**Kick-off: solvent pump module for our liquid chromatograph**

Customers moving to fine-particle columns need a four-solvent pump module for the bench stack, with a bottle tray on top. We expect to build 2,000 a year.

**What it must do**
- Draw from up to four bottles, remove dissolved gas, and blend them at 0 to 100 % each.
- Deliver 0.001 to 5 mL/min. Our injector and columns set the pressures: 1,200 bar up to 2 mL/min, 800 bar at 5 mL/min.
- Let software switch between delivering, purging, back-flushing a filter loop and adding mixing volume.
- Handle water, methanol, ethanol and acetonitrile.
- Run day and night, typically at 1 mL/min. The drives should last 20,000 hours.

**Where it lives**
- Laboratory bench, 4 to 55 °C, 100 to 240 V mains.
- At most 420 mm wide, 500 deep and 320 high with the tray, without bottles. At most 20 kg empty.
- The tray takes four one-litre bottles, 101 mm in diameter, 15 N each when full.
- One broken bottle must drain away without reaching the electrics. A leak in the pump must stop it.
- Stacks are tied down by side straps that fit M6 studs.

**What it must fit**
- High-pressure tubing: 10-32 coned fittings, 1/16 inch tube. Low-pressure tubing: 1/4-28 flat-bottomed fittings.
- Rear: C14 inlet, three RJ45, two nine-pin D-subs, USB-A, 24 V outlet.
- Service engineers carry a 14 mm torque wrench set to 10 N·m for the valves. Users open the front by hand, with a pull below 60 N.

**Cost and making**

Factory cost should stay under 4,500 euros. We are a precision machining and instrument assembly shop. We cannot etch and bond thin foils, and we have no hard carbon coating.

# The design

**1,200 bar sets the piston**

Pressure times area decides the drive, so I start there. A syringe pump would avoid refilling. But 50 mL over a 100 mm stroke needs 500 mm² of piston, and at 120 MPa that is 60 kN. Small pistons that refill are the only way to stay on a bench.

I choose two pistons in series. The primary feeds both the system and the secondary, and the secondary delivers while the primary refills. This needs one inlet and one outlet valve; two parallel pistons would need four.

A 3.2 mm piston has 8.04 mm² and pushes with 965 N at 1,200 bar. The return spring adds up to 97 N. On a 4 mm lead at 90 % efficiency, that takes 1,062 × 4 / (2π × 0.9) = 750 N·mm, or 40 % of the 1.9 N·m of a catalogue NEMA 23 motor. A 5 mm piston would need about 1.7 N·m, which leaves almost no margin. The 12 mm stroke displaces 96 microlitres.

The secondary also sees full pressure, so a smaller drive would not do. Two identical drives serve the cost aim. Each has a bought motor with encoder, a beam coupling, an angular-contact bearing pair and a 10 × 4 ball screw in an aluminium barrel. The nut sits in a stainless ram, and a pin in a slot keeps the ram from turning; the ends of the slot stop it.

From encoder to head front, a drive is 289 mm long. Upright, it would not fit beneath an 80 mm tray within 320 mm, so both lie front to back.

**A wet front and a dry rear**

A stainless bulkhead 315 mm from the rear divides the module. Heads, valves and solvent joints are in front, where the user can reach them; only the coils' own joints are shut inside the degasser. Motors, supply and board are behind. One aluminium flange in front of the bulkhead ties both drives together, and the heads screw to it. A foam cradle steadies the motor ends.

The heads are 316, 50 mm round with two flats. Each is held by two M5 screws of class A4-80. Pressure on the 7.2 mm seal bore gives 40.7 × 120 / 2 = 2.4 kN per screw, against a proof load of 8.5 kN. A spring-energised polyethylene seal grips the zirconia piston with a lip 1.2 mm long, and a PEEK ring closes the gap behind it. A second seal holds wash liquid around the piston.

Each ball valve is a stem with a gold-coated seal cap at its nose, clamped by a separate M12 × 1 nut with a 14 mm hexagon. The stem can be held still while the nut turns, so its side tube stays aligned. At 10 N·m the nut clamps with roughly 4 kN; pressure on the 5.5 mm cap lifts with 2.9 kN.

**Four solvents, one pump**

Blending at high pressure would need a pump per solvent: eight drives of about 2 kg each, which leaves 4 kg for everything else. I blend at low pressure. Four normally closed solenoid valves on a PEEK manifold open in turn during intake. Ahead of them, gas-permeable coils in a vacuum chamber degas each channel.

The portions arrive one after another, so two mixers smooth them, each with three channels of unequal length. The inlet mixer holds 165 microlitres and the outlet mixer 365, almost four strokes. Etched foils are closed to us, so both are milled 316 blocks with brazed lids. The flat heat exchanger between the heads could be a stack of foils, but we cannot bond those either. It is a milled strip 1.3 mm thick with a 0.8 × 0.5 mm slot and a brazed 0.8 mm lid, like the mixers.

One rotary valve does all the switching, because separate high-pressure valves would each need an actuator. Four disc springs press a carbon-filled PEEK rotor on a 5 mm stator land with 3 kN. That is 3,000 / 19.6 = 153 MPa over the whole land, more where grooves take area away, and above the 120 MPa it must seal.

**Where a spill goes**

The tub floor is about 0.12 m², so one litre stands 8 mm deep in a tub 70 mm deep. It leaves by a 2 mm hole into the tray's foot, then by a spout, a funnel and a hose to the pan in the base. The hole is the narrowest point, so nothing downstream should overflow. The pan reaches under the bulkhead and falls 1.2 mm toward a sump, where two thermistors detect liquid. A second spout leads out.

Base and tray foot are glass-filled polypropylene and the tub is polypropylene, because acetonitrile attacks PC-ABS. The outer covers lie off that path and are PC-ABS. The front pair of tray feet stands closer together, so the tray seats one way round.

**Making 2,000 a year**

- Covers, pans and small plastic pieces are injection moulded, mostly with 2.5 mm walls and 1 degree of draft. Most openings lean by about 4 degrees where mould halves meet, and the front cover's snaps have windows that let the tool reach their barbs.
- Chassis, lid and deck are 1 mm 304, laser-cut and folded. A cast case would need a costly tool; sheet needs none. Screw threads are drawn into the sheet.
- Heads, ball-valve stems and nuts, and the stator are turned from cold-drawn 316, then milled or drilled where they need it. The stator's land is ground after its passages are drilled.
- Manifold and port plate are milled PEEK with straight bores.
- Bought: motors, screws, bearings, supply, fans, solenoid valves, pressure sensor, vacuum and wash pumps, membrane coils, ceramic parts and fittings.

Assembly starts with the chassis, supply and vacuum pump. Degasser, manifold and drives follow, then the rotary valve, sensor, outlet mixer and wash pump. The deck with its fans goes in next, then the board. The heads are built as one unit, screwed on and plumbed. Base, lid and covers close the module, and its strap plates are screwed on from outside. The tray's sides get their strap plates before the tray is closed; tray and front cover come last.

**Against the memo**

- *Pressure and flow:* the drive force is met on paper. At 5 mL/min the primary turns at about 310 rpm and needs 0.52 N·m at 800 bar. Motor torque at speed is to be tested.
- *Lowest flow:* 512 microsteps per full step give about 310 picolitres each, so 0.001 mL/min is some 53 steps a second. Valve leakage at that flow is to be tested.
- *Blending:* all four channels run from 0 to 100 %. At 5 mL/min a 1 % share opens its valve for only about 6 ms, so small shares are to be tested. If the valves are too slow, software must group them into longer openings. Degassing isn't shown: at that flow solvent spends 6 seconds in its 0.48 mL coil, to be checked against the tube's permeability.
- *Switching:* the rotor has a position for each task, but the loop to be back-flushed is a bare tube so far. An in-line filter must be added to it.
- *Solvents:* materials are chosen for all four; soak tests remain.
- *20,000 hours:* the ball screw works out at (4,100 / 1,062)³ = 58 million turns, about 30,000 hours at 1 mL/min and 1,200 bar. Seal friction is left out: 165 N of it would cut that to 20,000 hours, so it must be measured. The bearings' life must be worked out from their rating, then tested.
- *Size:* met, at 376 mm over the side studs (limit 420), 438 deep (500) and 284 high (320).
- *Mass:* estimated at 17 kg, to be weighed.
- *Bottles:* four fit two by two, 202 mm square on a floor about 300 × 400, standing over ribs in the tray's foot. Sag under their 60 N is to be worked out.
- *Spill and leak stop:* the path is complete; to be tested with a full litre. The leak sensor is wired to the board, but the firmware that must stop the drives isn't shown.
- *Front cover:* four snaps bend by 0.7 mm, which with rigid roots takes 30 N of side force. PC-ABS on itself has a friction coefficient near 0.5, so barbs that release at 45 degrees would need a pull of 30 × 3 = 90 N. Ours release at 30 degrees, for 30 × 1.5 = 45 N. That is close to the limit of 60 N and depends on friction, so it is to be tested; if it fails, the release angle must come down.
- *Fittings, wrench, mains and rear sockets:* met, by 10-32 and 1/4-28 ports, 14 mm valve nuts, a 100 to 240 V supply and all the sockets listed.
- *Temperature:* not shown; the heat inside at 55 °C must be set against the bought parts' ratings, then tested.
- *Straps:* M6 studs are welded to steel plates. Foam tape alone would creep under steady pull and could drop a stack, so four M3 screws hold each plate. On the module they reach through the cover to the steel case, over 16 mm spacers; on the tray they end in 2 mm backing plates that clear the ribs inside. Their holding force is to be tested.
- *Cost:* not costed; it must be, against the 4,500 euros, before release. Identical drives, catalogue parts, folded sheet and milled mixers serve it.

Two weak spots remain. The rotor runs under very high contact pressure on uncoated steel, so its wear needs a long test. There is also no relief valve. At the motor's full 1.9 N·m a blocked drive would stall only near 3,200 bar, where each head screw carries 6.5 kN. That is more than the valve nuts hold, and beyond the sensor's 1,400 bar and the finger-tight fittings' 1,300. Software must stop the drives earlier, but alone it is no guard against a burst: a comparator on the main board, not in the model yet, must be hard-wired to the pressure sensor and cut the motors' power at 1,250 bar. That sensor cannot see a clog in the filter or heat exchanger ahead of it, so the motors' fixed current limit must be set for (145 × 8.04 + 97) × 4 / (2π × 0.9) = 890 N·mm. That stalls a drive near 1,450 bar: above the 1,200 we need, and below the 4,000 N / 23.8 mm² = 168 MPa at which the valve nuts lift. Both margins are to be tested, and both limits must be proven on every unit.

design.py (build123d, millimetres) builds the pieces and their assembly, and ends with product, the parts list, where each made piece names the folder of its shop programs. Its other words: bodies: what moves as one, the first standing still; joins: how the copies of a body hold; joints: a tree, each at 0 in the pose drawn; after: joints that move first; holds_by: the pair that keeps a setting, or hand, or load; loose: taken away before the rest moves; stops: copies that meet at the end of a range; couples: gears, screws, belts and cables; followers: pushed along until they touch; springs: their two ends; cables: drawn only; order: each copy with the way it comes from, and how far; show: about six seconds of the product at work; comes_out: pulls right out; limbs: a latch, tab or flap that bends as part of its piece; carries: the load of its use; yearly: how many are made in a year; spec: the ratings, loads, sizes and flows of such a product. Part 1 of 4:

FILE: design.py
"""Quaternary UHPLC pump module with its solvent tray. The rear panel faces -y, the wet bay +y."""
from collections import namedtuple
from math import atan2, cos, degrees, radians, sin, tan

from build123d import *


# Covers
WIDTH, DEPTH = 325, 420  # base, top cover and tray
OUT, FACE, FRONT = 172.5, 422, 437  # outside of the side covers, their front end, face of the front covers
WALL, DRAFT, SHUT_OFF, LAND = 2.5, 1, 4, 3  # notches lean by SHUT_OFF, where the halves of the mould meet
BOW, BOW_R = 30, 81  # curved recess in the front
SEAM, TAB, TAB_H = 158.1, 1.5, 6  # tabs that tuck behind the rims
BASE_Z, TOP_Z, FOOT_Z, RIM_Z = (2, 17), (186.2, 202), (204, 219), (270, 284)
SIDE_Z, TRAY_SIDE_Z = (17.1, 186.1), (219.1, 269.9)
MID, TRAY_MID = sum(SIDE_Z) / 2, sum(TRAY_SIDE_Z) / 2
FEET = [(s * x, y) for x, y in ((140, 14.5), (115, 396)) for s in (-1, 1)]  # closer in front, so that the tray seats one way round
KEY_X, KEY_TRAVEL, KEY_PROUD, FINGER_Y = 140, 3.5, 4.3, 99
SPOUT_X, SPOUT_UP = -40, 4.2  # the spouts lie level with the floors of their pans
DAM_X, DAM_Y, FALL, SUMP, SUMP_W = 128.5, 303, 1.2, (SPOUT_X, 374), 24  # the leak pan reaches under the bulkhead
LENS, PIPE_SIZE, PIPE_TILT, CLIP_Y, NOTCH_X = (-143.5, 195.5), (20, 3.5, 97.5), 4, 365, (-149, 128)
NAME_PLATES, NAME_SIZE, NAME_SUNK = [(-123, 9), (123, 194)], (50, 8), 0.6  # on the base and the top cover
BAND, LEDGE_X, PAD_R, TRAY_PAD_R = 90, 168.5, 19, 15  # window band, finger pads
SNAPS, SNAP_X, BARB = (MID - 32, MID + 32), 164, 0.7
TUBE_SLOT, SLOT_H, PLUG_SIZE = (400, 168), 10, (5.5, 11, 15)  # the slot's round end; it is open to the front edge
PLUG_Y, BEAD_Z = FACE - 0.3 - PLUG_SIZE[1] / 2, SLOT_H / 2 - 0.5
RIB_Y, POST_Y, RIB_Z = 398, 340, [MID + s * z for s in (-1, 1) for z in (21, 40)]  # inside the side covers
TUB_INSET, TUB_FLOOR = (7, 4.5), 211  # floor
TUB_SCREWS = [(x, y) for x in (-135, 135) for y in (45, 365)]
FUNNEL, FUNNEL_NECK, FORK_Z, ELBOW_Z, HOSE_X, HOSE_BORE = (-35, 412, 181), 7, (-9.2, -6.2), -14, (6, 15), 7
HOLDER_W, HOLDER_SCREWS = 11, [(0, -43.5), (0, -50.5)]  # from the funnel
HOSE_D, HOSE_PITCH, CUP, CUP_TOP, FENCE_Y, FENCE_TOP = 10, 3, (-27, 372), 21, 360, 14
PLATE_W, PLATE_T, TAPE_T, PLATE_H, TRAY_PLATE_H = 55, 2, 1.5, 52, 39
STRAP_SCREWS, SPACER_HOLE = [(x, z) for x in (-21, 21) for z in (-14, 14)], 6.5  # from each stud; spacers pass through cover and tape, which carry no clamping force
PLATES = [(-1, 53, 156), (1, 57, 156)]  # side, y, z
TRAY_PLATES = [(-1, 58, 248), (-1, 247, 248), (1, 66, 248), (1, 174, 248)]

# Steel case
T, BEND_R = 1, 1
CASE, REAR, BULKHEAD, FLOOR, CEILING = 157, 4, 315, 8, 195  # half width and outer faces
SLOT, SLOT_PITCH = (15, 3), (16.6, 4.5)
SHORT_SLOT, SHORT_PITCH, LOW_VENT, TOP_VENT = (10, 3), 11.55, (-149.8, 51), (135.4, 186.3)
FANS = [(-62, 111), (8, 111)]
SUPPLY_SCREWS, INLET = [(LOW_VENT[0] + 10 * SHORT_PITCH, 33), (87, 33)], (125, 29.5)
LABEL, ADDRESS, TRAY_LABEL = ((98.5, 107), (104, 56)), ((32.5, 177.5), (22, 7)), ((364, 251), (65, 25))  # centre, size
BOARD_X, BOARD_Y, BOARD_TOP, BOARD_T = (-125, 75), (5.5, 145), 157.3, 1.6
DC_X, DIP_X, RJ45_X, DSUB_X, USB_X, LAMP_X, ANGLE_X = -116, -97.4, (-70, -49.2, 27), -18.5, 5, 14, 42.5
DSUB_UP, LAMP_UP, ANGLE_UP = (7.2, 26.2), (5.7, 10.7, 15.7), 6.7  # above the board
POSTS = [(DSUB_X + s * 12.5, BOARD_TOP + up) for s in (-1, 1) for up in DSUB_UP]
DECK, DECK_HALF, DECK_Y, LEG_Y = BOARD_TOP - BOARD_T - 8, 120, (14, 150), (95, 150)
STANDOFFS = [(x, y) for x in (-105, 62) for y in (42, 135)] + [(-41.5, 138)]
DECK_SCREWS = [(s * (DECK_HALF + 8), y) for s in (-1, 1) for y in (105, 140)]
BASE_SCREWS, WELL_SEAT = [(x, y) for x in (-90, 90) for y in (115, 290)], 13
TOP_SCREWS = [(x, y) for x in (-100, 100) for y in (REAR + 8.5, BULKHEAD - 8.5)]
ROOF_X, ROOF_Y, ROOF_EYE = (-128, 154), 380, (-46, 345)  # the lid's tongue over the wet bay
RAIL_X, RAIL_Z, RAIL_OUT, RAIL_SLOTS, RAIL_SLOT, RAIL_SCREWS = (-91, 62), (175.5, 182, 193), 8, (-78, -38, 2), (13, 3, 3.5), [(-25, 171), (54, 171)]
LID_SCREWS = [(s, y, 30) for s in (-1, 1) for y in (70, 250)]
VACUUM_PUMP, EARTH, CRADLE_Y, CRADLE_T = (95, 200), (60, 105), 215, 25
VACUUM_SCREWS = [(VACUUM_PUMP[0], VACUUM_PUMP[1] + y) for y in (-25, 25)]
HEADERS = {"supply": (55, 112), "fan 1": (-62, 48), "fan 2": (8, 48), "motor 1": (-25, 138), "motor 2": (-58, 138),
           "encoder 1": (-25, 98), "encoder 2": (-58, 98), "valve": (-88, 138), "wash": (-8, 138), "vacuum": (4, 138),
           "solenoids": (28, 138), "pressure": (-110, 98), "vacuum sensor": (-86, 98), "leak": (66, 60), "lamp": (66, 75)}

# Wet bay: places on the bulkhead (x, z)
AXES = [(-22, 86), (-81, 52)]  # primary and secondary piston
VALVE, SENSOR, MIXER, WASH, MANIFOLD, JACK = (-126, 109), (-82, 110), (-99, 147), (-26, 143), (54, 74), (36.5, 141)
DEGASSER, GROMMET, STATUS_LAMP = (100, 152), (112, 36), (LENS[0], 188.7)
LEAK_SENSOR, FLOW_LABEL, SERIAL_LABEL = (-45, 350, 10.5), ((-136, 50), (36, 46)), ((-121, 181), (57, 9))
THERMISTORS = [(x, 11, 1.8) for x in (-4, 4)]  # from the leak sensor's screw
PLUG_END, CONTACT_X = 20, [1.02 * (k - 3.5) for k in range(8)]  # 8P8C connector of the solenoids

# Drives and heads, along the piston from the bulkhead's face
PISTON_D, STROKE, LEAD = 3.2, 12, 4  # 96 microlitres a stroke, 965 N at 1200 bar
HEAD_D, HEAD_FLATS, HEAD_SCREWS = 50, 39, [(-19, 0), (19, 0)]
FLANGE_R, FLANGE_T, NECK, SPIGOT, SPIGOT_H = 32, 12, 22, 20, 2
SPRING_Z, HOLDER_Z, HEAD_Z, PORT_Z, CHAMBER_Z, SCREW_Z, SECONDARY_Z, PRIMARY_Z = (4, 35), 40, 50, 67, 71, 71, 81, 82
SPRING_D, SPRING_WIRE, SPRING_COILS, SPRING_FREE = 17.4, 1.8, 6, 43  # 48 to 97 N draw the piston back through its seals
SEAL_D, SEAL_H, LIP_H, GLAND_H, WASH_Z, WASH_ANGLES = 7.2, 3.5, 1.2, 3.8, 45, (65, 115)
BACKUP_D, RING_H, STACK_SCREW_Z = 6, 3, 31
RAM_D, RAM_Z, PIN_Z, NUT_L, BEARING_Z, BEARING_W, BLOCK_Z, MOTOR_Z, MOTOR_L = 36, -46, -26, 30, -59, 14, -71, -113, 76
BARREL_D, BLOCK_W, BOLT_R, MOTOR_PITCH = 56, 57, 24, 47.14  # NEMA 23 face
WASHER_T, CAP_D, CAP_T, SEAT_T, CAGE_H, BALL_D, BALL_LIFT = 0.6, 5.5, 1.5, 2, 3.8, 2, 0.4
PORT_FLOOR, COLLAR_Z, EYE_Z, STEM_D, STEM_TOP = 9.5, 3, 23, 9, 32  # valve ports from the piston's axis; valve stem
TUBE_D, TUBE_R, FILTER_Z, FILTER_TOP, RELIEF = 1.59, 4, 62, 17, 0.2
SIDE_PORT, EXCHANGER_Z, EXCHANGER_W, EXCHANGER_SLOT, SKIN_T, SLOT_DEPTH = 145, 72, 3.5, 0.8, 0.8, 0.5  # heat exchanger: a milled strip and its lid, with a skin on each side of the slot
ROTOR_Z, ROTOR_T, PORT_R, PORT_SLANT, PORT_DEPTH, CONE_L = 33, 3, 1.6, 33, 11.7, 2.7  # rotary valve
STATOR_Z, STATOR_D = ROTOR_Z + ROTOR_T, 40
MANIFOLD_W, MANIFOLD_H, SOLENOID_Z, SOLENOID_H, SOLENOID_SCREWS = 30, 36, 21, 29, [(7, 7), (-7, -7)]
PLATE_SIDE, PLATE_TOP, CHAMBER_D, CHAMBER_H, CHAMBER_T, RING_R = 66, 21, 55, 40, 5, 29  # degasser
MIXER_W, MIXER_SIDE, MIXER_TAB = 68, [(0, 25), (20, 25), (27, 6.5), (37, -0.5), (37, -11.5), (0, -11.5)], [(15, -11.5), (6.5, -21.5)]  # cover: (y, z) and (x, z)
MIXER_SCREW, MIXER_SEAT, MIXER_PEG = -16, 22, 20
MIXER_SIZE, MIXER_LID, UNION_X, UNION_TILT, UNION_L, UNION_FLATS = (60, 34, 8), 2.5, 25, 55, 12, 7
SENSOR_TOP, SENSOR_PORTS, SENSOR_EAR = 49, [(-6, 3), (5, -3.5)], 15.5
BRACKET_SIZE, BRACKET_H, WASH_CLIP, WASH_OUTLETS = (64, 48), 11, 22, [(x, -23.5, 12) for x in (-9.5, 9.5)]

X, Y, Z = Vector(1, 0, 0), Vector(0, 1, 0), Vector(0, 0, 1)
CUT = Mode.SUBTRACT
PITCH = {3: 0.5, 4: 0.7, 4.83: 0.794, 5: 0.8, 6: 1, 6.35: 0.907, 10: 1, 12: 1, 45: 1.5}
Bore = namedtuple("Bore", "mouth way steps")  # steps: (drill | flat | ream | bore | tap | cone, diameter, depth)


def at(point, way=Z):
    """A frame whose z points along way, and whose y points up (for upright ways, to +y)."""
    up = Y if abs(Vector(way).Z) > 0.999 else Z
    return Location(Plane(point, up.cross(Vector(way)), way))


def polar(r, angle, z=0):
    return Vector(r * cos(radians(angle)), r * sin(radians(angle)), z)


def square(pitch):
    return [(x * pitch / 2, y * pitch / 2) for x in (-1, 1) for y in (-1, 1)]


def block(x, y, z, mode=Mode.ADD):
    with Locations((sum(x) / 2, sum(y) / 2, sum(z) / 2)):
        Box(*(abs(b - a) for a, b in (x, y, z)), mode=mode)


def flutes(d, count, z):
    """The straight knurl of a knob."""
    with Locations((0, 0, sum(z) / 2)), PolarLocations(d / 2, count):
        Box(0.6, 0.6, z[1] - z[0], rotation=(0, 0, 45), mode=CUT)


def rod(point, way, d, length, mode=Mode.ADD, draft=0):
    low = (Align.CENTER, Align.CENTER, Align.MIN)
    with Locations(at(point, way)):
        if draft:
            Cone(d / 2, d / 2 - length * tan(radians(draft)), length, align=low, mode=mode)
        else:
            Cylinder(d / 2, length, align=low, mode=mode)


def drafted(sketch, points, way, length, mode=Mode.ADD, draft=DRAFT):
    """Extrudes a sketch from each point, narrowing by the draft."""
    solid = Solid.extrude_taper(sketch.face(), Z * length, draft)
    add([at(p, way) * solid for p in points], mode=mode)


def rectangle(w, h, r=0):
    with BuildSketch() as sketch:
        RectangleRounded(w, h, r) if r else Rectangle(w, h)
    return sketch.sketch


def lug(point, way, w, h, length, mode=Mode.ADD, r=0, draft=DRAFT):
    drafted(rectangle(w, h, r), [point], way, length, mode, draft)


def prism(plane, corners, length, mode=Mode.ADD):
    with BuildSketch(plane) as sketch:
        Polygon(*corners, align=None)
    extrude(sketch.sketch, length, dir=plane.z_dir, mode=mode)


def hexagon(flats, z, mode=Mode.ADD):
    prism(Plane.XY.offset(z[0]), [tuple(polar(flats / 2 / cos(radians(30)), a))[:2] for a in range(0, 360, 60)], z[1] - z[0], mode)


def turned(profile, bore=0):
    """Revolves a list of (diameter, z) about z."""
    with BuildSketch(Plane.XZ) as section:
        Polygon((bore / 2, profile[0][1]), *[(d / 2, z) for d, z in profile], (bore / 2, profile[-1][1]), align=None)
    revolve(section.sketch, Axis.Z)


def drill(bores):
    for mouth, way, steps in bores:
        for kind, d, depth in steps:
            if kind == "cone":  # 40 degrees included
                rod(Vector(mouth) + way * depth, way, d, CONE_L, CUT, draft=20)
            else:
                rod(mouth, way, d, depth, CUT)


def tapped(d, depth):
    return [("drill", round(d - PITCH[d], 1), depth + 3 * PITCH[d]), ("tap", d, depth)]


def pinned(d):
    """The seat of a dowel pin, pressed in 4 deep."""
    return [("drill", d - 0.2, 4.8), ("ream", d - 0.02, 4)]


CONED_PORT = [("flat", 4.05, 6.2), ("flat", 1.65, PORT_DEPTH), ("cone", 4.05, 6.2), ("tap", 4.83, 5)]  # 10-32 port for 1/16 inch tube
FLAT_PORT = [("flat", 5.45, 7), ("tap", 6.35, 5.6)]  # 1/4-28 flat-bottomed port


# ---------------------------------------------------------------- covers
def plan(side=0, end=0, r=1.5):
    with BuildSketch() as outline:
        with Locations((0, DEPTH / 2)):
            RectangleRounded(WIDTH - 2 * side, DEPTH - 2 * end, r)
        with Locations((0, DEPTH - BOW + BOW_R)):
            Circle(BOW_R + end, mode=CUT)
    return outline.sketch


def pan_form(rim, end, inset=0):
    """The outside of a pan from its rim to its closed end; with an inset, its hollow."""
    way = Z if end > rim else -Z
    with BuildPart() as form:
        drafted(plan(inset, inset), [(0, 0, rim)], way, abs(end - rim) - inset)
        fillet(form.faces().sort_by(Axis((0, 0, 0), way))[-1].edges(), 0.8)
    return form.part


def shell_form(point, way, w, h, length, inset=0):
    with BuildPart() as form:
        lug(point, way, w - 2 * inset, h - 2 * inset, length - inset, r=1 if inset else 2)
        fillet(form.faces().sort_by(Axis((0, 0, 0), way))[-1].edges(), 0.6 if inset else 1.5)
    return form.part


def side_form(z, inset=0):
    return shell_form((SEAM, FACE / 2, sum(z) / 2), X, FACE, z[1] - z[0], OUT - SEAM, inset)


def front_form(z, start, inset=0):
    return shell_form((0, start, sum(z) / 2), Y, 2 * OUT, z[1] - z[0], FRONT - start, inset)


def wells(points, start, end, hole=3.4):
    """Screw wells from the outside of a pan to what it is screwed to."""
    way = Z if end > start else -Z
    for x, y in points:
        rod((x, y, start + way.Z), way, 11.5, abs(end - start) - 1, draft=DRAFT)
        rod((x, y, start), way, 7.5, abs(end - start) - WALL, CUT, DRAFT)
        rod((x, y, end), -way, hole, WALL, CUT)


def spout(z, mode):
    if mode == CUT:
        rod((SPOUT_X, DEPTH - 4, z), -Y, 4.6, 21, CUT, DRAFT)
    else:
        rod((SPOUT_X, DEPTH - 24, z), Y, 7.5, 20, draft=DRAFT)


def rear_notch(z, mode):
    lug((sum(NOTCH_X) / 2, 1, z[1]), -Z, NOTCH_X[1] - NOTCH_X[0], 6, 5.5, mode, draft=SHUT_OFF)


def leak_pan(z, foot, *falls):
    add(pan_form(z[1], z[0]))
    spout(z[0] + SPOUT_UP, Mode.ADD)
    add(pan_form(z[1], z[0], WALL), mode=CUT)
    for fall in falls:
        add(fall)
    spout(z[0] + SPOUT_UP, CUT)
    drafted(rectangle(21, 22, 1), [(x, y, z[0]) for x, y in FEET], -Z, foot)
    drafted(rectangle(16, 17, 1), [(x, y, z[0] + WALL + FALL) for x, y in FEET], -Z, foot + FALL, CUT)
    rear_notch(z, CUT)


def name_recess(x, z):
    w, h = NAME_SIZE
    block((x - w / 2, x + w / 2), (DEPTH - NAME_SUNK, DEPTH), (z - h / 2, z + h / 2), CUT)


def floor_fall(side, far):
    """The floor of the wet bay falls from each side toward the sump, and is coved to the walls."""
    floor, near = BASE_Z[0] + WALL, SPOUT_X + side * (SUMP_W / 2 + 1)
    with BuildPart() as room:
        extrude(Pos(Z=floor) * plan(WALL + 0.1, WALL + 0.1), 10)
        fillet(room.faces().sort_by(Axis.Z)[0].edges(), 1.4)
    with BuildPart() as wedge:
        block((near, far), (DAM_Y, DEPTH), (floor - 1, floor + FALL + 1.5))
        add(pan_form(*BASE_Z[::-1], 1), mode=Mode.INTERSECT)
        add(room.part.rotate(Axis((near, 0, floor), Y), -side * degrees(atan2(FALL, abs(far - near)))), mode=CUT)
    return wedge.part


def hose_cup(low):
    """It holds the end of the leak hose, and is open toward the sump."""
    with BuildPart() as cup:
        rod((*CUP, low), Z, HOSE_D + 4, CUP_TOP - low, draft=0.5)
        rod((*CUP, CUP_TOP), -Z, HOSE_D + 0.7, CUP_TOP - low, CUT, 0.5)
        lug((CUP[0] - HOSE_D / 2, CUP[1], CUP_TOP), -Z, 6, 4.5, CUP_TOP - low, CUT)
    return cup.part


def make_base():
    floor = BASE_Z[0] + WALL
    with BuildPart() as base:
        leak_pan(BASE_Z, BASE_Z[0], floor_fall(-1, -WIDTH / 2), floor_fall(1, DAM_X))
        for x, y in BASE_SCREWS:  # the wells stand on the bench and carry the chassis
            rod((x, y, BASE_Z[0]), -Z, 12, BASE_Z[0], draft=DRAFT)
        wells(BASE_SCREWS, 0, FLOOR)
        lug((-16, DAM_Y, floor), Z, 290, 1.5, FLOOR - floor)  # dams of the leak pan
        lug((DAM_X, DAM_Y + 8, floor), Z, 1.5, 17, FLOOR - floor)
        lug((DAM_X, 368, floor), Z, 1.5, 101.5, 6.4)
        lug((*SUMP, floor), -Z, SUMP_W, SUMP_W, 1, CUT, 3)
        rod((*LEAK_SENSOR[:2], floor), Z, 6.5, LEAK_SENSOR[2] - floor, draft=DRAFT)
        rod(LEAK_SENSOR, -Z, 2.4, 7, CUT, 0.5)
        for a, b in ((-150, LEAK_SENSOR[0] - 7.3), (LEAK_SENSOR[0] + 7.3, 120)):  # low wall, with a gap for the leak sensor
            lug(((a + b) / 2, FENCE_Y, floor), Z, b - a, 1.5, FENCE_TOP - floor)
        add(hose_cup(floor - 1))
        drafted(rectangle(250, 1.5), [(0, y, floor) for y in (45, 240)], Z, FLOOR - floor)  # ribs under the chassis
        drafted(rectangle(1.5, 12), [(KEY_X + x, y, floor) for x in (-8, 8) for y in (125, 260, 370)], Z, 3)  # guides of the push rod
        drafted(rectangle(1.5, 8), [(x, 408, floor) for x in (-150, -136)], Z, 12)  # tube clip
        rod((-143, 411, floor), Z, 4, 10, draft=DRAFT)
        block((KEY_X - 9.5, KEY_X + 9.5), (DEPTH - 4, DEPTH), (floor, floor + 8.2), CUT)
        name_recess(*NAME_PLATES[0])
    return base.part


TOE_Z = 189.7
CLIP = [(0.2, 200), (2, 200), (1.6, TOE_Z - 1.5), (-1.1, TOE_Z - 1.5), (-1.1, TOE_Z), (0.1, TOE_Z)]  # from the edge of the light pipe
CLIP_WINDOW = [(0.1, TOE_Z), (0.22, TOP_Z[1]), (-2, TOP_Z[1]), (-1.1, TOE_Z)]  # the mould reaches the toe through it


def pipe_clips(outline):
    with BuildPart() as clips:
        for s in (-1, 1):
            prism(Plane.XZ.offset(-CLIP_Y - 6), [(LENS[0] + s * (PIPE_SIZE[0] / 2 + x), z) for x, z in outline], 12)
        lug((LENS[0], CLIP_Y, TOP_Z[1]), -Z, 40, 10, 14, Mode.INTERSECT, draft=SHUT_OFF)
    return clips.part


def panel_opening(mode):
    lug((0, 1, TOP_Z[0]), Z, 311, 6, 7, mode, draft=SHUT_OFF)


def make_top_cover():
    low, high = TOP_Z
    with BuildPart() as top:
        add(pan_form(low, high))
        add(pan_form(low, high, WALL), mode=CUT)
        panel_opening(CUT)
        wells(TOP_SCREWS, high, CEILING + T, 4)
        drafted(rectangle(26, 27, 3), [(x, y, high - WALL) for x, y in FEET], -Z, 1)
        drafted(rectangle(21.6, 22.6, 1), [(x, y, high) for x, y in FEET], -Z, 1, CUT)  # seats of the tray's feet
        for x, y in BASE_SCREWS:  # seats for the wells of a module above
            rod((x, y, high - WALL), -Z, 17, 1, draft=DRAFT)
            rod((x, y, high), -Z, WELL_SEAT, 1, CUT, DRAFT)
        add(pipe_clips(CLIP))
        add(pipe_clips(CLIP_WINDOW), mode=CUT)
        lug((LENS[0], CLIP_Y, high - WALL), -Z, 10, 1.5, 5.7)  # keeps the light pipe down on the clips
        block((LENS[0] - 5.6, LENS[0] + 5.6), (DEPTH - 4, DEPTH), (LENS[1] - 1.85, LENS[1] + 2.05), CUT)
        name_recess(*NAME_PLATES[1])
    return top.part


def foot_vents(mode):
    drafted(rectangle(6, 4.4), [(s * (WIDTH / 2 - 1), 38 + 8.5 * k, FOOT_Z[1]) for s in (-1, 1) for k in range(34)], -Z, 4.5, mode, SHUT_OFF)


def make_tray_foot():
    floor = FOOT_Z[0] + WALL
    with BuildPart() as foot:
        leak_pan(FOOT_Z, 3)
        wells(TUB_SCREWS, FOOT_Z[0], TUB_FLOOR)
        drafted(rectangle(1.5, 340), [(x, 200, floor) for x in (-55, 55)], Z, TUB_FLOOR - floor)  # under the bottles
        foot_vents(CUT)
        for x, z in NAME_PLATES:
            name_recess(x, 212)
    return foot.part


def tub_form(inset=0):
    with BuildPart() as form:
        drafted(plan(TUB_INSET[0] + inset, TUB_INSET[1] + inset, 4 - inset), [(0, 0, RIM_Z[1])], -Z, RIM_Z[1] - TUB_FLOOR - inset)
        fillet(form.faces().sort_by(Axis.Z)[0].edges(), 1 if inset else 1.5)
    return form.part


def make_tray_tub():
    with BuildPart() as tub:
        add(pan_form(*RIM_Z))
        add(pan_form(*RIM_Z, WALL), mode=CUT)
        add(tub_form())
        add(tub_form(WALL), mode=CUT)
        for x, y in TUB_SCREWS:  # blind bosses
            rod((x, y, TUB_FLOOR + 1), Z, 6.5, 9, draft=DRAFT)
            rod((x, y, TUB_FLOOR), Z, 2.4, 8, CUT, 0.5)
        rod((SPOUT_X, 375, TUB_FLOOR), Z, 2, WALL, CUT)  # the tub holds a spill, and lets it out more slowly than the spouts carry it off
    return tub.part


def side_shell(z, pad_r, low_tabs):
    add(side_form(z))
    add(side_form(z, WALL), mode=CUT)
    block((SEAM, SEAM + TAB), (3.5, DEPTH - 3.5), (z[1] - 1, z[1] + TAB_H))
    for y in low_tabs:
        block((SEAM, SEAM + TAB), y, (z[0] - TAB_H, z[0] + 1))
    block((SEAM, 160.5), (0, LAND), (z[0] + WALL, z[1] - 5), CUT)
    rod((OUT - WALL - 0.3, FACE, sum(z) / 2), X, 2 * pad_r + 0.6, 3, CUT)  # finger notch
    pivot = (167.5, z[0] + 5)
    with BuildSketch(Plane.XZ.offset(-0.3)) as lobe:
        with Locations((pivot[0], z[0])):
            Circle(4.8)
            Rectangle(9.6, 10, align=(Align.CENTER, Align.MIN), mode=CUT)
            Rectangle(9.6, WALL - 0.1, align=(Align.CENTER, Align.MIN))
    extrude(lobe.sketch, 0.3 - LAND)
    with BuildSketch(Plane.XZ) as mark:  # D-shaped pivot eye
        with Locations(pivot):
            Circle(3)
            Rectangle(6, 3.5, align=(Align.CENTER, Align.MAX))
    extrude(mark.sketch, -1, mode=CUT)
    block((pivot[0] - 1.2, pivot[0] + 1.2), (0, LAND), (pivot[1] - 1.5, pivot[1] + 1.5), CUT)


def tube_slot(mode):
    lug((OUT, TUBE_SLOT[0] + 16, TUBE_SLOT[1]), -X, 32, SLOT_H + 0.1, WALL, mode, 4.9)
    for s in (-1, 1):  # notches for the beads of the plug
        rod((OUT, PLUG_Y, TUBE_SLOT[1] + s * BEAD_Z), -X, 2.2, WALL, mode)


def front_notches(mode):
    """Catches of the front cover, and the openings beside the tube slot and the finger notch."""
    drafted(rectangle(6, 7.4), [(SEAM, FACE - 1, z) for z in SNAPS], X, SNAP_X - SEAM, mode, SHUT_OFF)
    drafted(rectangle(8, 39), [(SEAM, FACE - 1, z) for z in (MID, MID + 61)], X, OUT - WALL - SEAM, mode, SHUT_OFF)


def spacer_holes(places, hand):
    """The spacers of one side's strap plates pass through these."""
    for side, y, z in places:
        if side == hand:
            for a, b in STRAP_SCREWS:
                rod((OUT, y + a, z + b), -X, SPACER_HOLE, WALL, CUT)


def make_side_cover_right(hand=1):
    inside, deep = OUT - WALL, OUT - WALL - SEAM - TAB
    with BuildPart() as side:
        side_shell(SIDE_Z, PAD_R, [(3.5, DEPTH - 3.5)])
        for k in range(7):
            block((162.3, 168.3), (0, LAND), (174.3 - 8.1 * k, 179 - 8.1 * k), CUT)
        lug((inside, RIB_Y, MID), -X, 1.5, SIDE_Z[1] - SIDE_Z[0] - WALL, deep)
        drafted(rectangle(FACE - 1 - RIB_Y, 1.5), [(inside, (RIB_Y + FACE - 1) / 2, z) for z in RIB_Z], -X, deep - 1)
        for z in RIB_Z[2:]:  # hollow posts
            rod((inside, POST_Y, z), -X, 5.5, deep, draft=DRAFT)
            rod((inside - deep, POST_Y, z), X, 2.6, deep, CUT, 0.5)
        tube_slot(CUT)
        front_notches(CUT)
        spacer_holes(PLATES, hand)
    return side.part


def make_side_cover_left():
    with BuildPart() as side:
        add(make_side_cover_right(-1))
        mirror(about=Plane.YZ, mode=Mode.REPLACE)
    return side.part


def make_tray_side_right(hand=1):
    with BuildPart() as side:
        side_shell(TRAY_SIDE_Z, TRAY_PAD_R, [(3.5, 32), (325, DEPTH - 3.5)])
        drafted(rectangle(1.8, 24), [(OUT - WALL, y, TRAY_MID) for y in (60, 210, 360)], -X, TUB_INSET[0] + 7.9)  # ribs on the tub
        spacer_holes(TRAY_PLATES, hand)
    return side.part


def make_tray_side_left():
    with BuildPart() as side:
        add(make_tray_side_right(-1))
        mirror(about=Plane.YZ, mode=Mode.REPLACE)
    return side.part


def finger_pads(z, r, out):
    with BuildPart() as pads:
        drafted(rectangle(2.3, 2 * r + 2), [(s * (out - 1.15), FACE, z) for s in (-1, 1)], -Y, r + 1)
        rod((-OUT, FACE, z), X, 2 * r, 2 * OUT, Mode.INTERSECT)
    return pads.part


def snap_forms(outline):
    """An outline (x, y) at each snap, narrowing toward its tip to find its catch."""
    with BuildPart() as forms:
        for s in (-1, 1):
            for z in SNAPS:
                prism(Plane.XY.offset(z - 4), [(s * (SNAP_X + x), FACE + y) for x, y in outline], 8)
        with BuildSketch(Plane.YZ):
            with Locations(*[(FACE, z) for z in SNAPS]):
                Polygon((13, -4), (13, 4), (-4.2, 2.9), (-7, 1.2), (-7, -1.2), (-4.2, -2.9), align=None)
        extrude(amount=OUT, both=True, mode=Mode.INTERSECT)
    return forms.part


SNAP_ARM = [(-2.4, 10.5), (-1.7, -7), (-0.5, -7), (BARB, -4.2), (BARB, -3.81), (-0.2, -2.25), (-0.4, 10.5)]  # its barb goes in on 25 and out on 30 degrees
BARB_WINDOW = [(-0.4, 13), (-0.4, 10.5), (-0.2, -2.25), (BARB, -3.81), (1.4, -3.81), (2.5, 13)]  # the mould reaches the back of each barb through it


def window_band(play, mode=Mode.ADD):
    lug((0, FRONT, MID), -Y, 400, BAND + play, FRONT - FACE, mode, draft=SHUT_OFF)


def make_front_frame():
    ledge = (FRONT - WALL - 2, FRONT - WALL)
    with BuildPart() as frame:
        add(front_form(SIDE_Z, FACE))
        add(front_form(SIDE_Z, FACE, WALL), mode=CUT)
        window_band(0.6, CUT)
        block((-LEDGE_X, LEDGE_X), ledge, (MID - BAND / 2 - 2, MID + BAND / 2 + 2))
        block((-155, 155), ledge, (MID - BAND / 2 + 4, MID + BAND / 2 - 4), CUT)
        add(snap_forms(BARB_WINDOW), mode=CUT)
        add(snap_forms(SNAP_ARM))
    return frame.part


def window_hollow():
    with BuildPart() as form:
        lug((0, FACE, MID), Y, 2 * (OUT - WALL), BAND + 10, FRONT - FACE - WALL)
        fillet(form.faces().sort_by(Axis.Y)[-1].edges().filter_by(Axis.Z), WALL / 2)
    return form.part


def make_window():
    with BuildPart() as window:
        lug((0, FACE, MID), Y, 2 * OUT, BAND + 10, FRONT - FACE)
        fillet(window.faces().sort_by(Axis.Y)[-1].edges().filter_by(Axis.Z), 1.5)
        window_band(0, Mode.INTERSECT)
        add(window_hollow(), mode=CUT)
        add(finger_pads(MID, PAD_R, OUT - 0.1))
    return window.part


TRAY_FRONT_Y = DEPTH - WALL - 0.2 - TAB


def tray_front_ends(mode):
    drafted(rectangle(40, 60), [(s * (SEAM + 19.4), TRAY_FRONT_Y, TRAY_MID) for s in (-1, 1)], Y, FACE - TRAY_FRONT_Y, mode, SHUT_OFF)


def make_tray_front():
    low, high = TRAY_SIDE_Z
    with BuildPart() as front:
        add(front_form(TRAY_SIDE_Z, TRAY_FRONT_Y))
        add(front_form(TRAY_SIDE_Z, TRAY_FRONT_Y, WALL), mode=CUT)
        tray_front_ends(CUT)
        for x in ((-155, -70), (70, 155)):
            for z in ((low - TAB_H, low + 1), (high - 1, high + TAB_H)):
                block(x, (TRAY_FRONT_Y, TRAY_FRONT_Y + TAB), z)
        add(finger_pads(TRAY_MID, TRAY_PAD_R, OUT - 0.2))
    return front.part


KEY_Z, KEY_H = BASE_Z[0] + WALL + 0.2, 7.7
KEY_Y, KEY_W, KEY_WALL, KEY_LIGHT = (DEPTH - 8, DEPTH + KEY_PROUD), 18.4, 1.5, (5, 2)
KEY_LIGHT_Z, ROD_W, ROD_T = KEY_Z + 5, 14, 3


def key_light(mode, play=0):
    extrude(at((KEY_X, KEY_Y[1], KEY_LIGHT_Z), Y) * rectangle(KEY_LIGHT[0] + play, KEY_LIGHT[1] + play, 0.6), KEY_WALL + 0.5, dir=-Y, mode=mode)


def key_hollow(mode):
    """Open at the back, between two lips for the barbs of the push rod"""
    lug((KEY_X, sum(KEY_Y) / 2, KEY_Z), Z, KEY_W - 2 * KEY_WALL, KEY_Y[1] - KEY_Y[0] - 2 * KEY_WALL, KEY_H - 1.3, mode)
    lug((KEY_X, KEY_Y[0], KEY_Z), Z, ROD_W + 0.6, 6, KEY_H - 1.3, mode, draft=SHUT_OFF)


def make_power_key():
    with BuildPart() as key:
        lug((KEY_X, sum(KEY_Y) / 2, KEY_Z), Z, KEY_W, KEY_Y[1] - KEY_Y[0], KEY_H, r=0.8)
        key_hollow(CUT)
        key_light(CUT, 0.2)
    return key.part


def make_push_rod():  # works the mains switch and leads the light of its button to the key
    root, lip, end, half = KEY_Y[0] - 10, KEY_Y[0] + KEY_WALL + 0.1, KEY_Y[1] - KEY_WALL, ROD_W / 2
    with BuildPart() as push_rod:
        lug((KEY_X, (FINGER_Y + root) / 2, KEY_Z), Z, ROD_W, root - FINGER_Y, ROD_T)
        lug((KEY_X, FINGER_Y, KEY_Z), Z, 8, 4, 14)
        for s in (-1, 1):
            arm = [(-1.3, root - 1), (0, root - 1), (0, lip), (0.6, lip), (0.6, lip + 0.6), (-0.3, lip + 3), (-1.3, lip + 3)]
            prism(Plane.XY.offset(KEY_Z), [(KEY_X + s * (half + x), y) for x, y in arm], ROD_T)
        top = KEY_LIGHT_Z + KEY_LIGHT[1] / 2 + 0.2
        with BuildPart() as riser:
            lug((KEY_X, (root - 10 + end) / 2, KEY_Z), Z, KEY_LIGHT[0] + 0.6, end - root + 10, top - KEY_Z)
            prism(Plane.YZ.offset(KEY_X - half), [(root - 11, KEY_Z + ROD_T - 0.5), (root + 8, top + 0.5), (root - 11, top + 0.5)], ROD_W, CUT)
        add(riser.part)
        key_light(Mode.ADD)
    return push_rod.part


def make_status_lens():
    w, t, length = PIPE_SIZE
    with BuildPart() as lens:
        block((-5.5, 5.5), (-t / 2, t / 2), (0, 2.8))
        block((-w / 2, w / 2), (-t / 2, t / 2), (-length, 0))  # light pipe
        for s in (-1, 1):  # barbs that spread the clips and catch in front of them
            prism(Plane.XZ.offset(-t / 2), [(s * (w / 2 + x), CLIP_Y - DEPTH + WALL + z) for x, z in ((0, 4.8), (0.55, 4.9), (0.55, 5.5), (0, 9))], t)
    return lens.part


def make_slot_plug():
    t, length, high = PLUG_SIZE
    with BuildPart() as plug:
        for way in (Z, -Z):
            lug((0, 0, 0), way, t, length, high / 2, r=1.2)
            lug(way * high / 2, -way, WALL + 0.2, length + 2, (high - SLOT_H) / 2 + 0.05, CUT)  # groove for the cover's wall
            rod(way * BEAD_Z - X * 2, X, 2, 4)
    return plug.part


DISH, DISH_INSIDE = [(0, 14.5, 11.5), (-3.4, 10.8, 8.7), (-6, 3.3, 3.2)], [(0, 12.9, 9.9), (-2.6, 9.2, 7.2), (-4.6, 2, 1.9)]  # z and half axes


def dish(levels):
    with BuildPart() as form:
        for z, long, wide in levels:
            with BuildSketch(Plane.XY.offset(z)):
                Ellipse(long, wide, rotation=90)
        loft()
    return form.part


def funnel_hollow():
    with BuildPart() as form:
        add(dish(DISH_INSIDE))
        rod((0, 0, -3), -Z, 4.8, -ELBOW_Z - 0.8, draft=0.5)
    return form.part


def spigot_bore(mode):
    rod((HOSE_X[1], 0, ELBOW_Z), -X, 4.3, HOSE_X[1], mode, 0.5)


def make_leak_funnel():
    with BuildPart() as funnel:
        turned([(8, ELBOW_Z - 4), (8, FORK_Z[0] - 1), (10, FORK_Z[0] - 1), (10, FORK_Z[0]), (FUNNEL_NECK, FORK_Z[0]), (FUNNEL_NECK, -5.3)])
        fillet(funnel.edges().sort_by(Axis.Z)[0], 2)
        rod((0, 0, ELBOW_Z), X, HOSE_BORE, HOSE_X[1])
        add(dish(DISH))
        add(funnel_hollow(), mode=CUT)
        spigot_bore(CUT)
    return funnel.part


HOLDER_ARM = [(5, FORK_Z[0]), (-16, FORK_Z[0]), (-38, 0), (-56, 0)]  # its underside, (y, z)


def make_funnel_holder():
    t, roof, (front, back) = FORK_Z[1] - FORK_Z[0], CEILING - FUNNEL[2], (HOLDER_ARM[0][0], HOLDER_ARM[-1][0])
    with BuildPart() as holder:
        prism(Plane.YZ.offset(-HOLDER_W), HOLDER_ARM + [(y, z + t) for y, z in HOLDER_ARM[::-1]], 2 * HOLDER_W)
        lug((0, (front + back) / 2, FORK_Z[0]), Z, HOLDER_W, front - back, roof, Mode.INTERSECT, 2)
        lug((0, sum(y for x, y in HOLDER_SCREWS) / 2, t), Z, 7, 15, roof - t, r=1.5)
        with BuildPart() as rib:
            prism(Plane.YZ.offset(-2), [(-17, FORK_Z[1]), (-41, 10), (-41, 2)], 4)
            lug((0, -28, FORK_Z[0]), Z, 2.4, 30, 2 * roof, Mode.INTERSECT)
        add(rib.part)
        for p in HOLDER_SCREWS:
            rod((*p, roof), -Z, 2.4, roof - t, CUT, 0.5)
        rod((0, 0, FORK_Z[0]), Z, FUNNEL_NECK + 0.1, t, CUT)  # the fork snaps over the funnel's neck
        throat = [(1, -12), (1, -2), (FUNNEL_NECK / 2 - 0.4, 0), (FUNNEL_NECK / 2 - 0.4, 2.2), (4.2, front)]
        prism(Plane.XY.offset(FORK_Z[0]), throat + [(-x, y) for x, y in throat[::-1]], t, CUT)
    return holder.part


HOSE_PATH = [Vector(FUNNEL) + (x, 0, ELBOW_Z) for x in (HOSE_X[0], 52)] + [(42, 396, 130), (13, 356, 60), (*CUP, 27.5), (*CUP, 10)]


def make_leak_hose():
    with BuildLine() as line:
        FilletPolyline(*HOSE_PATH, radius=[35, 40, 45, 12])
    path = line.wire()
    steps = 2 * round(path.length / HOSE_PITCH)
    frames = [Plane(path @ t, x_dir=Y.cross(path % t), z_dir=path % t) for t in (k / steps for k in range(steps + 1))]
    crests = [Edge.make_circle(HOSE_D / 2 - (0 if k % 2 else 0.8), frame) for k, frame in enumerate(frames)]
    bores = [Edge.make_circle(HOSE_BORE / 2 - 0.15, frame) for frame in frames[::-2]]
    rings = crests + bores + crests[:1]
    return Solid(Shell([Face.make_surface_from_curves(a, b) for a, b in zip(rings, rings[1:])]))


def flat_piece(w, h, t, r=1, hole=0):
    with BuildPart() as piece:
        extrude(rectangle(w, h, r), t)
        if hole:
            for p in STRAP_SCREWS:
                rod((*p, 0), Z, hole, t, CUT)
    return piece.part


def make_stud_plate():
    return flat_piece(PLATE_W, PLATE_H, PLATE_T, hole=3.4)


def make_tray_plate():
    return flat_piece(PLATE_W, TRAY_PLATE_H, PLATE_T, hole=3.4)


def make_backing_plate():  # tapped M3, and open below for a rib of the tray's side
    with BuildPart() as plate:
        add(flat_piece(52, 35, PLATE_T, hole=3))
        block((-8, 8), (-18, 9.5), (0, PLATE_T), CUT)
    return plate.part


def make_plate_tape():
    return flat_piece(PLATE_W, PLATE_H, TAPE_T, hole=SPACER_HOLE)


def make_tray_tape():
    return flat_piece(PLATE_W, TRAY_PLATE_H, TAPE_T, hole=SPACER_HOLE)


def make_rating_label():
    return flat_piece(*LABEL[1], 0.2)


def make_address_label():
    return flat_piece(*ADDRESS[1], 0.2)


def make_flow_label():
    return flat_piece(*FLOW_LABEL[1], 0.2)


def make_serial_label():
    return flat_piece(*SERIAL_LABEL[1], 0.2)


def make_tray_label():
    return flat_piece(*TRAY_LABEL[1], 0.2)


# ---------------------------------------------------------------- steel case
def bay(place, out=0, turn=0):
    """A frame on the bulkhead: z toward the front, y up."""
    return at((place[0], BULKHEAD + out, place[1]), Y) * Rot(Z=turn)


def spot(frame, point):
    return (frame * Pos(point)).position


def on_bulkhead(place, points, turn=0):
    return [(p.X, p.Z) for p in (spot(bay(place, 0, turn), q) for q in points)]


FLANGE_BOLTS = [polar(BOLT_R, a) for a in range(45, 360, 90)]
BLOCK_BOLTS = [polar(BOLT_R, a) for a in range(20, 360, 90)]
GEAR_BOLTS = [polar(14, a) for a in range(45, 360, 90)]
MANIFOLD_BOLTS, DEGASSER_BOLTS = [(-9.5, 0), (9.5, 0)], square(54)
SENSOR_BOLTS, WASH_BOLTS = [(-SENSOR_EAR, 0), (SENSOR_EAR, 0)], [(-21, -14), (21, 14)]
COLLARS = [  # drawn and tapped M3: where the screw enters, and its way
    *[((x, y, FLOOR), Z) for x, y in BASE_SCREWS], *[((x, y, FLOOR + T), -Z) for x, y in DECK_SCREWS],
    *[((x, y, CEILING), -Z) for x, y in TOP_SCREWS], *[((s * CASE, y, z), -X * s) for s, y, z in LID_SCREWS],
    *[((x, BULKHEAD, z), -Y) for x, z in on_bulkhead(SENSOR, SENSOR_BOLTS) + on_bulkhead(WASH, WASH_BOLTS) + on_bulkhead(MIXER, [(0, MIXER_SCREW)])
      + on_bulkhead(DEGASSER, DEGASSER_BOLTS) + RAIL_SCREWS]]


def folded(plane, width, *line):
    """Sheet along a centre line, bent at its corners."""
    with BuildSketch(plane) as section:
        with BuildLine():
            FilletPolyline(*line, radius=BEND_R + T / 2)
        trace(line_width=T)
    extrude(section.sketch, width / 2, both=True)


def circles(points, d, mode=Mode.ADD):
    with Locations(*points):
        Circle(d / 2, mode=mode)


def windows(points, w, h):
    with Locations(*points):
        Rectangle(w, h)


def d_shape(w, h):
    with BuildSketch() as shape:
        Trapezoid(w, h, 80, rotation=180)
        fillet(shape.vertices(), 2)
    return shape.sketch


def vents():
    """Each slot of the rear panel: centre, size and angle."""
    across, down = SLOT_PITCH
    top = [(s * (TOP_VENT[0] - across * k), TOP_VENT[1] - down * row) for s, rows in ((-1, (6, 6, 3, 3)), (1, (8, 8, 6, 6))) for row, count in enumerate(rows) for k in range(count)]
    grilles = [(x + across * (k - 1.5), z + down * (row - 6.5)) for x, z in FANS for k in range(4) for row in range(14)]
    low = [(LOW_VENT[0] + SHORT_PITCH * k, LOW_VENT[1] - down * row) for k in range(15) for row in range(9) if k != 10 or not 3 <= row <= 5]
    retainer = [(INLET[0] + s * 20, INLET[1]) for s in (-1, 1)]
    return [(top + grilles, SLOT, 0), (low, SHORT_SLOT, 0), ([(-37.6, 168.5)], SLOT, 90), (retainer, SHORT_SLOT, 90)]


def slot_cutters(plane, points, size, angle, depth):
    with BuildPart() as cutter:
        with BuildSketch():
            SlotOverall(*size, rotation=angle)
        extrude(amount=depth, both=True)
    return [plane * Pos(p) * cutter.solid() for p in points]


def rear_openings():
    with BuildSketch(Plane.XZ.offset(-REAR)) as holes:
        windows([INLET], 31, 23)
        windows([(x, BOARD_TOP + 7.5) for x in RJ45_X], 17, 15.6)
        windows([(DC_X, BOARD_TOP + 5.5)], 9.6, 11.6)
        windows([(DIP_X, BOARD_TOP + 8.7)], 24.6, 7.4)
        windows([(USB_X, BOARD_TOP + 7.5)], 7.2, 15.6)
        with Locations(*[(DSUB_X, BOARD_TOP + up) for up in DSUB_UP]):
            add(d_shape(19.6, 10.4))
        circles(POSTS + [(LAMP_X, BOARD_TOP + up) for up in LAMP_UP], 3)
        circles(SUPPLY_SCREWS + [(ANGLE_X, BOARD_TOP + ANGLE_UP)], 4.5)
    return holes.sketch


def bulkhead_openings():
    with BuildSketch(Plane.XZ.offset(-BULKHEAD)) as holes:
        circles(AXES + [VALVE], 22.1)
        circles([p for axis in AXES for p in on_bulkhead(axis, FLANGE_BOLTS)], 4.5)
        circles(on_bulkhead(VALVE, GEAR_BOLTS) + on_bulkhead(MANIFOLD, MANIFOLD_BOLTS, 45), 3.4)
        circles([WASH], 27)
        circles([SENSOR], 12)
        circles([GROMMET], 16)
        circles([STATUS_LAMP], 4.5)
        windows([(MIXER[0], MIXER[1] + MIXER_PEG)], 5, 2.2)
        windows([JACK], 14.2, 15.2)
        circles([DEGASSER], CHAMBER_D + 1)
    return holes.sketch


def make_chassis():
    rear, front, floor, top = REAR + T / 2, BULKHEAD - T / 2, FLOOR + T / 2, CEILING - T / 2
    waist = CASE - T - BEND_R
    with BuildPart() as chassis:
        folded(Plane.YZ, 2 * CASE, (REAR + 14, top), (rear, top), (rear, floor), (front, floor), (front, top), (BULKHEAD - 14, top))
        for s in (-1, 1):  # flanges for the lid
            block((s * waist, s * CASE), (20, BULKHEAD - 16), (FLOOR, FLOOR + T), CUT)
            block((s * waist, s * CASE), (REAR, BULKHEAD), (CEILING - 4, CEILING), CUT)  # clear of the lid's bends
            folded(Plane.XZ.offset(-160), 210, (s * (waist - 5), floor), (s * (CASE - T / 2), floor), (s * (CASE - T / 2), 37))
        extrude(rear_openings(), T, dir=Y, mode=CUT)
        extrude(bulkhead_openings(), T, dir=-Y, mode=CUT)
        with BuildSketch(Plane.XY.offset(FLOOR)):
            circles(VACUUM_SCREWS, 3.4)
            circles([EARTH], 4.5)
            windows([(KEY_X, FINGER_Y - KEY_TRAVEL / 2)], 9, 3.9 + KEY_TRAVEL)
        extrude(amount=T, mode=CUT)
        with Locations(*[at(Vector(point) + way * T, way) for point, way in COLLARS]):
            Cylinder((3 + T) / 2, 2 * T)
            Cylinder(3 / 2, 2 * T, mode=CUT)
        add([cutter for field in vents() for cutter in slot_cutters(Plane.XZ.offset(-REAR), *field, 2 * T)], mode=CUT)
    return chassis.part

def make_lid():
    side, top = CASE + T / 2, CEILING + T / 2
    with BuildPart() as lid:
        folded(Plane.XZ.offset(-(REAR + BULKHEAD) / 2), BULKHEAD - REAR, (-side, 10), (-side, top), (side, top), (side, 10))
        with BuildSketch(Plane.YZ):
            circles([(y, z) for s, y, z in LID_SCREWS if s > 0], 3.4)
        extrude(amount=CASE + T, both=True, mode=CUT)
        block(ROOF_X, (BULKHEAD, ROOF_Y), (CEILING, CEILING + T))
        for s, y, z in PLATES:  # drawn and tapped M3, for the strap plates
            for a, b in STRAP_SCREWS:
                rod((s * (CASE + T), y + a, z + b), -X * s, 3 + T, 2 * T)
                rod((s * (CASE + T), y + a, z + b), -X * s, 3, 2 * T, CUT)
        with BuildSketch(Plane.XY.offset(CEILING)) as holes:
            with Locations(ROOF_EYE):
                RegularPolygon(7, 6)
            fillet(holes.vertices(), 1)
            circles(TOP_SCREWS + [(FUNNEL[0] + x, FUNNEL[1] + y) for x, y in HOLDER_SCREWS], 3.4)
        extrude(amount=T, mode=CUT)
        add(slot_cutters(Plane.YZ, [(200 + SLOT_PITCH[0] * k, 70 + 6 * row) for k in range(4) for row in range(12)], SLOT, 0, CASE + 2 * T), mode=CUT)  # air inlet
    return lid.part


FAN_SCREWS = [(x + a, z + b) for x, z in FANS for a, b in square(50)]


def make_deck():  # carries the board and the fans
    top, leg, foot = DECK + T / 2, DECK_HALF - T / 2, FLOOR + 1.5 * T
    waist, rear = DECK_HALF - T - BEND_R, DECK_Y[0] + T / 2
    with BuildPart() as deck:
        block((-waist, waist), (DECK_Y[0] + T + BEND_R, DECK_Y[1]), (DECK, DECK + T))
        folded(Plane.XZ.offset(-sum(LEG_Y) / 2), LEG_Y[1] - LEG_Y[0], (-leg - 15, foot), (-leg, foot), (-leg, top), (leg, top), (leg, foot), (leg + 15, foot))
        folded(Plane.YZ.offset((FANS[0][0] + FANS[1][0]) / 2), 142, (30, top), (rear, top), (rear, 76))
        with BuildSketch(Plane.XZ.offset(-DECK_Y[0])):
            circles(FANS, 57)
            circles(FAN_SCREWS, 5)
        extrude(amount=-T, mode=CUT)
        for x, y in STANDOFFS:
            rod((x, y, DECK), Z, 4.2, T, CUT)
        for x, y in DECK_SCREWS:
            rod((x, y, FLOOR + T), Z, 3.4, T, CUT)
    return deck.part


def make_drive_cradle():  # foam under the motor blocks
    (x1, z1), (x2, z2) = [(x, z + 1) for x, z in AXES]  # the drives press it down by 1
    half, floor = BLOCK_W / 2, FLOOR + T
    with BuildPart() as cradle:
        prism(Plane.XY, [(x2 - half - 15, floor), (x1 + half + 15, floor), (x1 + half + 15, z1 - 15), (x1 + half, z1 - 15), (x1 + half, z1 - half),
                         (x2 + half, z1 - half), (x2 + half, z2 - half), (x2 - half, z2 - half), (x2 - half, z2 - 15), (x2 - half - 15, z2 - 15)], CRADLE_T)
    return cradle.part


def rail_form():
    back, front, floor = BULKHEAD + T / 2, BULKHEAD + RAIL_OUT - T / 2, RAIL_Z[1] + T / 2
    with BuildPart() as rail:
        folded(Plane.YZ.offset(sum(RAIL_X) / 2), RAIL_X[1] - RAIL_X[0], (back, RAIL_Z[0]), (back, floor), (front, floor), (front, RAIL_Z[2]))
        for x, z in RAIL_SCREWS:
            block((x - 6, x + 6), (BULKHEAD, BULKHEAD + T), (z - 3.5, RAIL_Z[0] + 1))
            rod((x, BULKHEAD, z), Y, 3.4, T, CUT)
    return rail.part


def make_top_rail():
    w, under, up = RAIL_SLOT
    with BuildPart() as rail:
        add(rail_form())
        for x in RAIL_SLOTS:
            block((x - w / 2, x + w / 2), (BULKHEAD + RAIL_OUT - under, BULKHEAD + RAIL_OUT), (RAIL_Z[1], RAIL_Z[1] + up), CUT)
    return rail.part


def make_wash_bracket():
    top, (w, h) = BRACKET_H - T / 2, BRACKET_SIZE
    with BuildPart() as bracket:
        for plane, across, along in ((Plane.YZ, h, w), (Plane.XZ, w, h)):
            side = (across - T) / 2
            folded(plane, along - 2 * (T + BEND_R), (-side, 0), (-side, top), (side, top), (side, 0))
        with BuildSketch(Plane.XY.offset(BRACKET_H)):
            Circle(25.5 / 2)
            circles(WASH_BOLTS, 3.4)
            windows([(s * (WASH_CLIP + 2.2), 0) for s in (-1, 1)], 4.6, 4.4)  # for the pump's clips
        extrude(amount=-T, mode=CUT)
    return bracket.part


def make_main_board():
    with BuildPart() as board:
        block(BOARD_X, BOARD_Y, (0, BOARD_T))
        for x, y in STANDOFFS:
            rod((x, y, 0), Z, 3.2, BOARD_T, CUT)
    return board.part


# ---------------------------------------------------------------- piston drives
def machined(profile, bores, flats=0):
    with BuildPart() as piece:
        turned(profile)
        if flats:
            hexagon(flats, (profile[0][1], profile[-1][1]), Mode.INTERSECT)
        drill(bores)
    return piece.part


FLANGE_CENTRES = [Vector(AXES[0][0] - x, z - AXES[0][1]) for x, z in AXES]
FLANGE_BORES = [bore for c in FLANGE_CENTRES for bore in (
    Bore(c + Z * FLANGE_T, -Z, [("drill", NECK - 0.3, FLANGE_T), ("ream", NECK, FLANGE_T)]),
    *[Bore(c + p + Z * FLANGE_T, -Z, [("drill", 4.5, FLANGE_T), ("flat", 7.5, 4.5)]) for p in FLANGE_BOLTS],
    *[Bore(c + Vector(*p, FLANGE_T), -Z, [("drill", 4.2, FLANGE_T), ("tap", 5, FLANGE_T)]) for p in HEAD_SCREWS])]


def flange_outline():
    a, b = FLANGE_CENTRES
    with BuildSketch() as outline:
        circles(FLANGE_CENTRES, 2 * FLANGE_R)
        with Locations(Location((a + b) / 2, (0, 0, degrees(atan2(b.Y, b.X))))):
            Rectangle(30, 44)
        fillet([v for v in outline.vertices() if (Vector(v) - (a + b) / 2).length < 26], 14)
    return outline.sketch


def make_drive_flange():
    with BuildPart() as flange:
        extrude(flange_outline(), FLANGE_T)
        drill(FLANGE_BORES)
    return flange.part


BARREL = [(BARREL_D - 1, BLOCK_Z), (BARREL_D, BLOCK_Z + 0.5), (BARREL_D, -T - 0.5), (BARREL_D - 1, -T)]
BARREL_BORES = [Bore((0, 0, -T), -Z, [("drill", 18, -T - BLOCK_Z), ("bore", RAM_D, -T - BEARING_Z - 2)]), Bore((0, 0, BLOCK_Z), Z, [("bore", 22, BEARING_Z - BLOCK_Z)])]
BARREL_TAPS = [Bore(p - Z * T, -Z, tapped(4, 9)) for p in FLANGE_BOLTS] + [Bore(p + Z * BLOCK_Z, Z, tapped(4, 9)) for p in BLOCK_BOLTS]
GUIDE_W = 5.06


def make_drive_barrel():
    with BuildPart() as barrel:
        turned(BARREL)
        drill(BARREL_BORES + BARREL_TAPS)
        with BuildSketch(Plane.XZ):  # the guide pin's slot; its ends stop the ram
            with Locations((0, PIN_Z + STROKE / 2)):
                SlotCenterToCenter(STROKE, GUIDE_W, rotation=90)
        extrude(amount=-BARREL_D / 2, mode=CUT)
    return barrel.part


COUPLING_Z = (MOTOR_Z + 8, MOTOR_Z + 33)
COUPLING_SCREWS = [(COUPLING_Z[1] - 4, 2.5), (COUPLING_Z[0] + 4, 3.5)]  # z, and the flat of the shaft
BEARING_END = BEARING_Z - BEARING_W  # the outer rings stand out of the barrel and centre the motor block
BLOCK_BORES = [
    Bore((0, 0, MOTOR_Z), Z, [("drill", 18, BLOCK_Z - MOTOR_Z), ("flat", 24, BEARING_END - MOTOR_Z - 3), ("flat", 38.2, 2)]),
    Bore((0, 0, BLOCK_Z), -Z, [("flat", 21.5, BLOCK_Z - BEARING_END), ("bore", 22, BLOCK_Z - BEARING_END)]),
    *[Bore(p + Z * MOTOR_Z, Z, [("drill", 4.5, BLOCK_Z - MOTOR_Z), ("flat", 7.5, 10)]) for p in BLOCK_BOLTS],
    *[Bore((*p, MOTOR_Z), Z, tapped(5, 9)) for p in square(MOTOR_PITCH)],
    *[Bore((0, BLOCK_W / 2, z), -Y, [("drill", 7, BLOCK_W / 2 - 9)]) for z, flat in COUPLING_SCREWS]]  # for the key of the coupling


def make_motor_block():
    with BuildPart() as motor_block:
        block((-BLOCK_W / 2, BLOCK_W / 2), (-BLOCK_W / 2, BLOCK_W / 2), (MOTOR_Z, BLOCK_Z))
        drill(BLOCK_BORES)
    return motor_block.part


NUT_BOLTS = [polar(13.5, a) for a in (30, 150, 210, 330)]
RAM = [(RAM_D - 1, RAM_Z), (RAM_D - 0.06, RAM_Z + 0.5), (RAM_D - 0.06, -14.5), (RAM_D - 1, -14), (19, -14), (19, -12), (15, -12), (14, -11.5), (14, -0.5), (13, 0)]
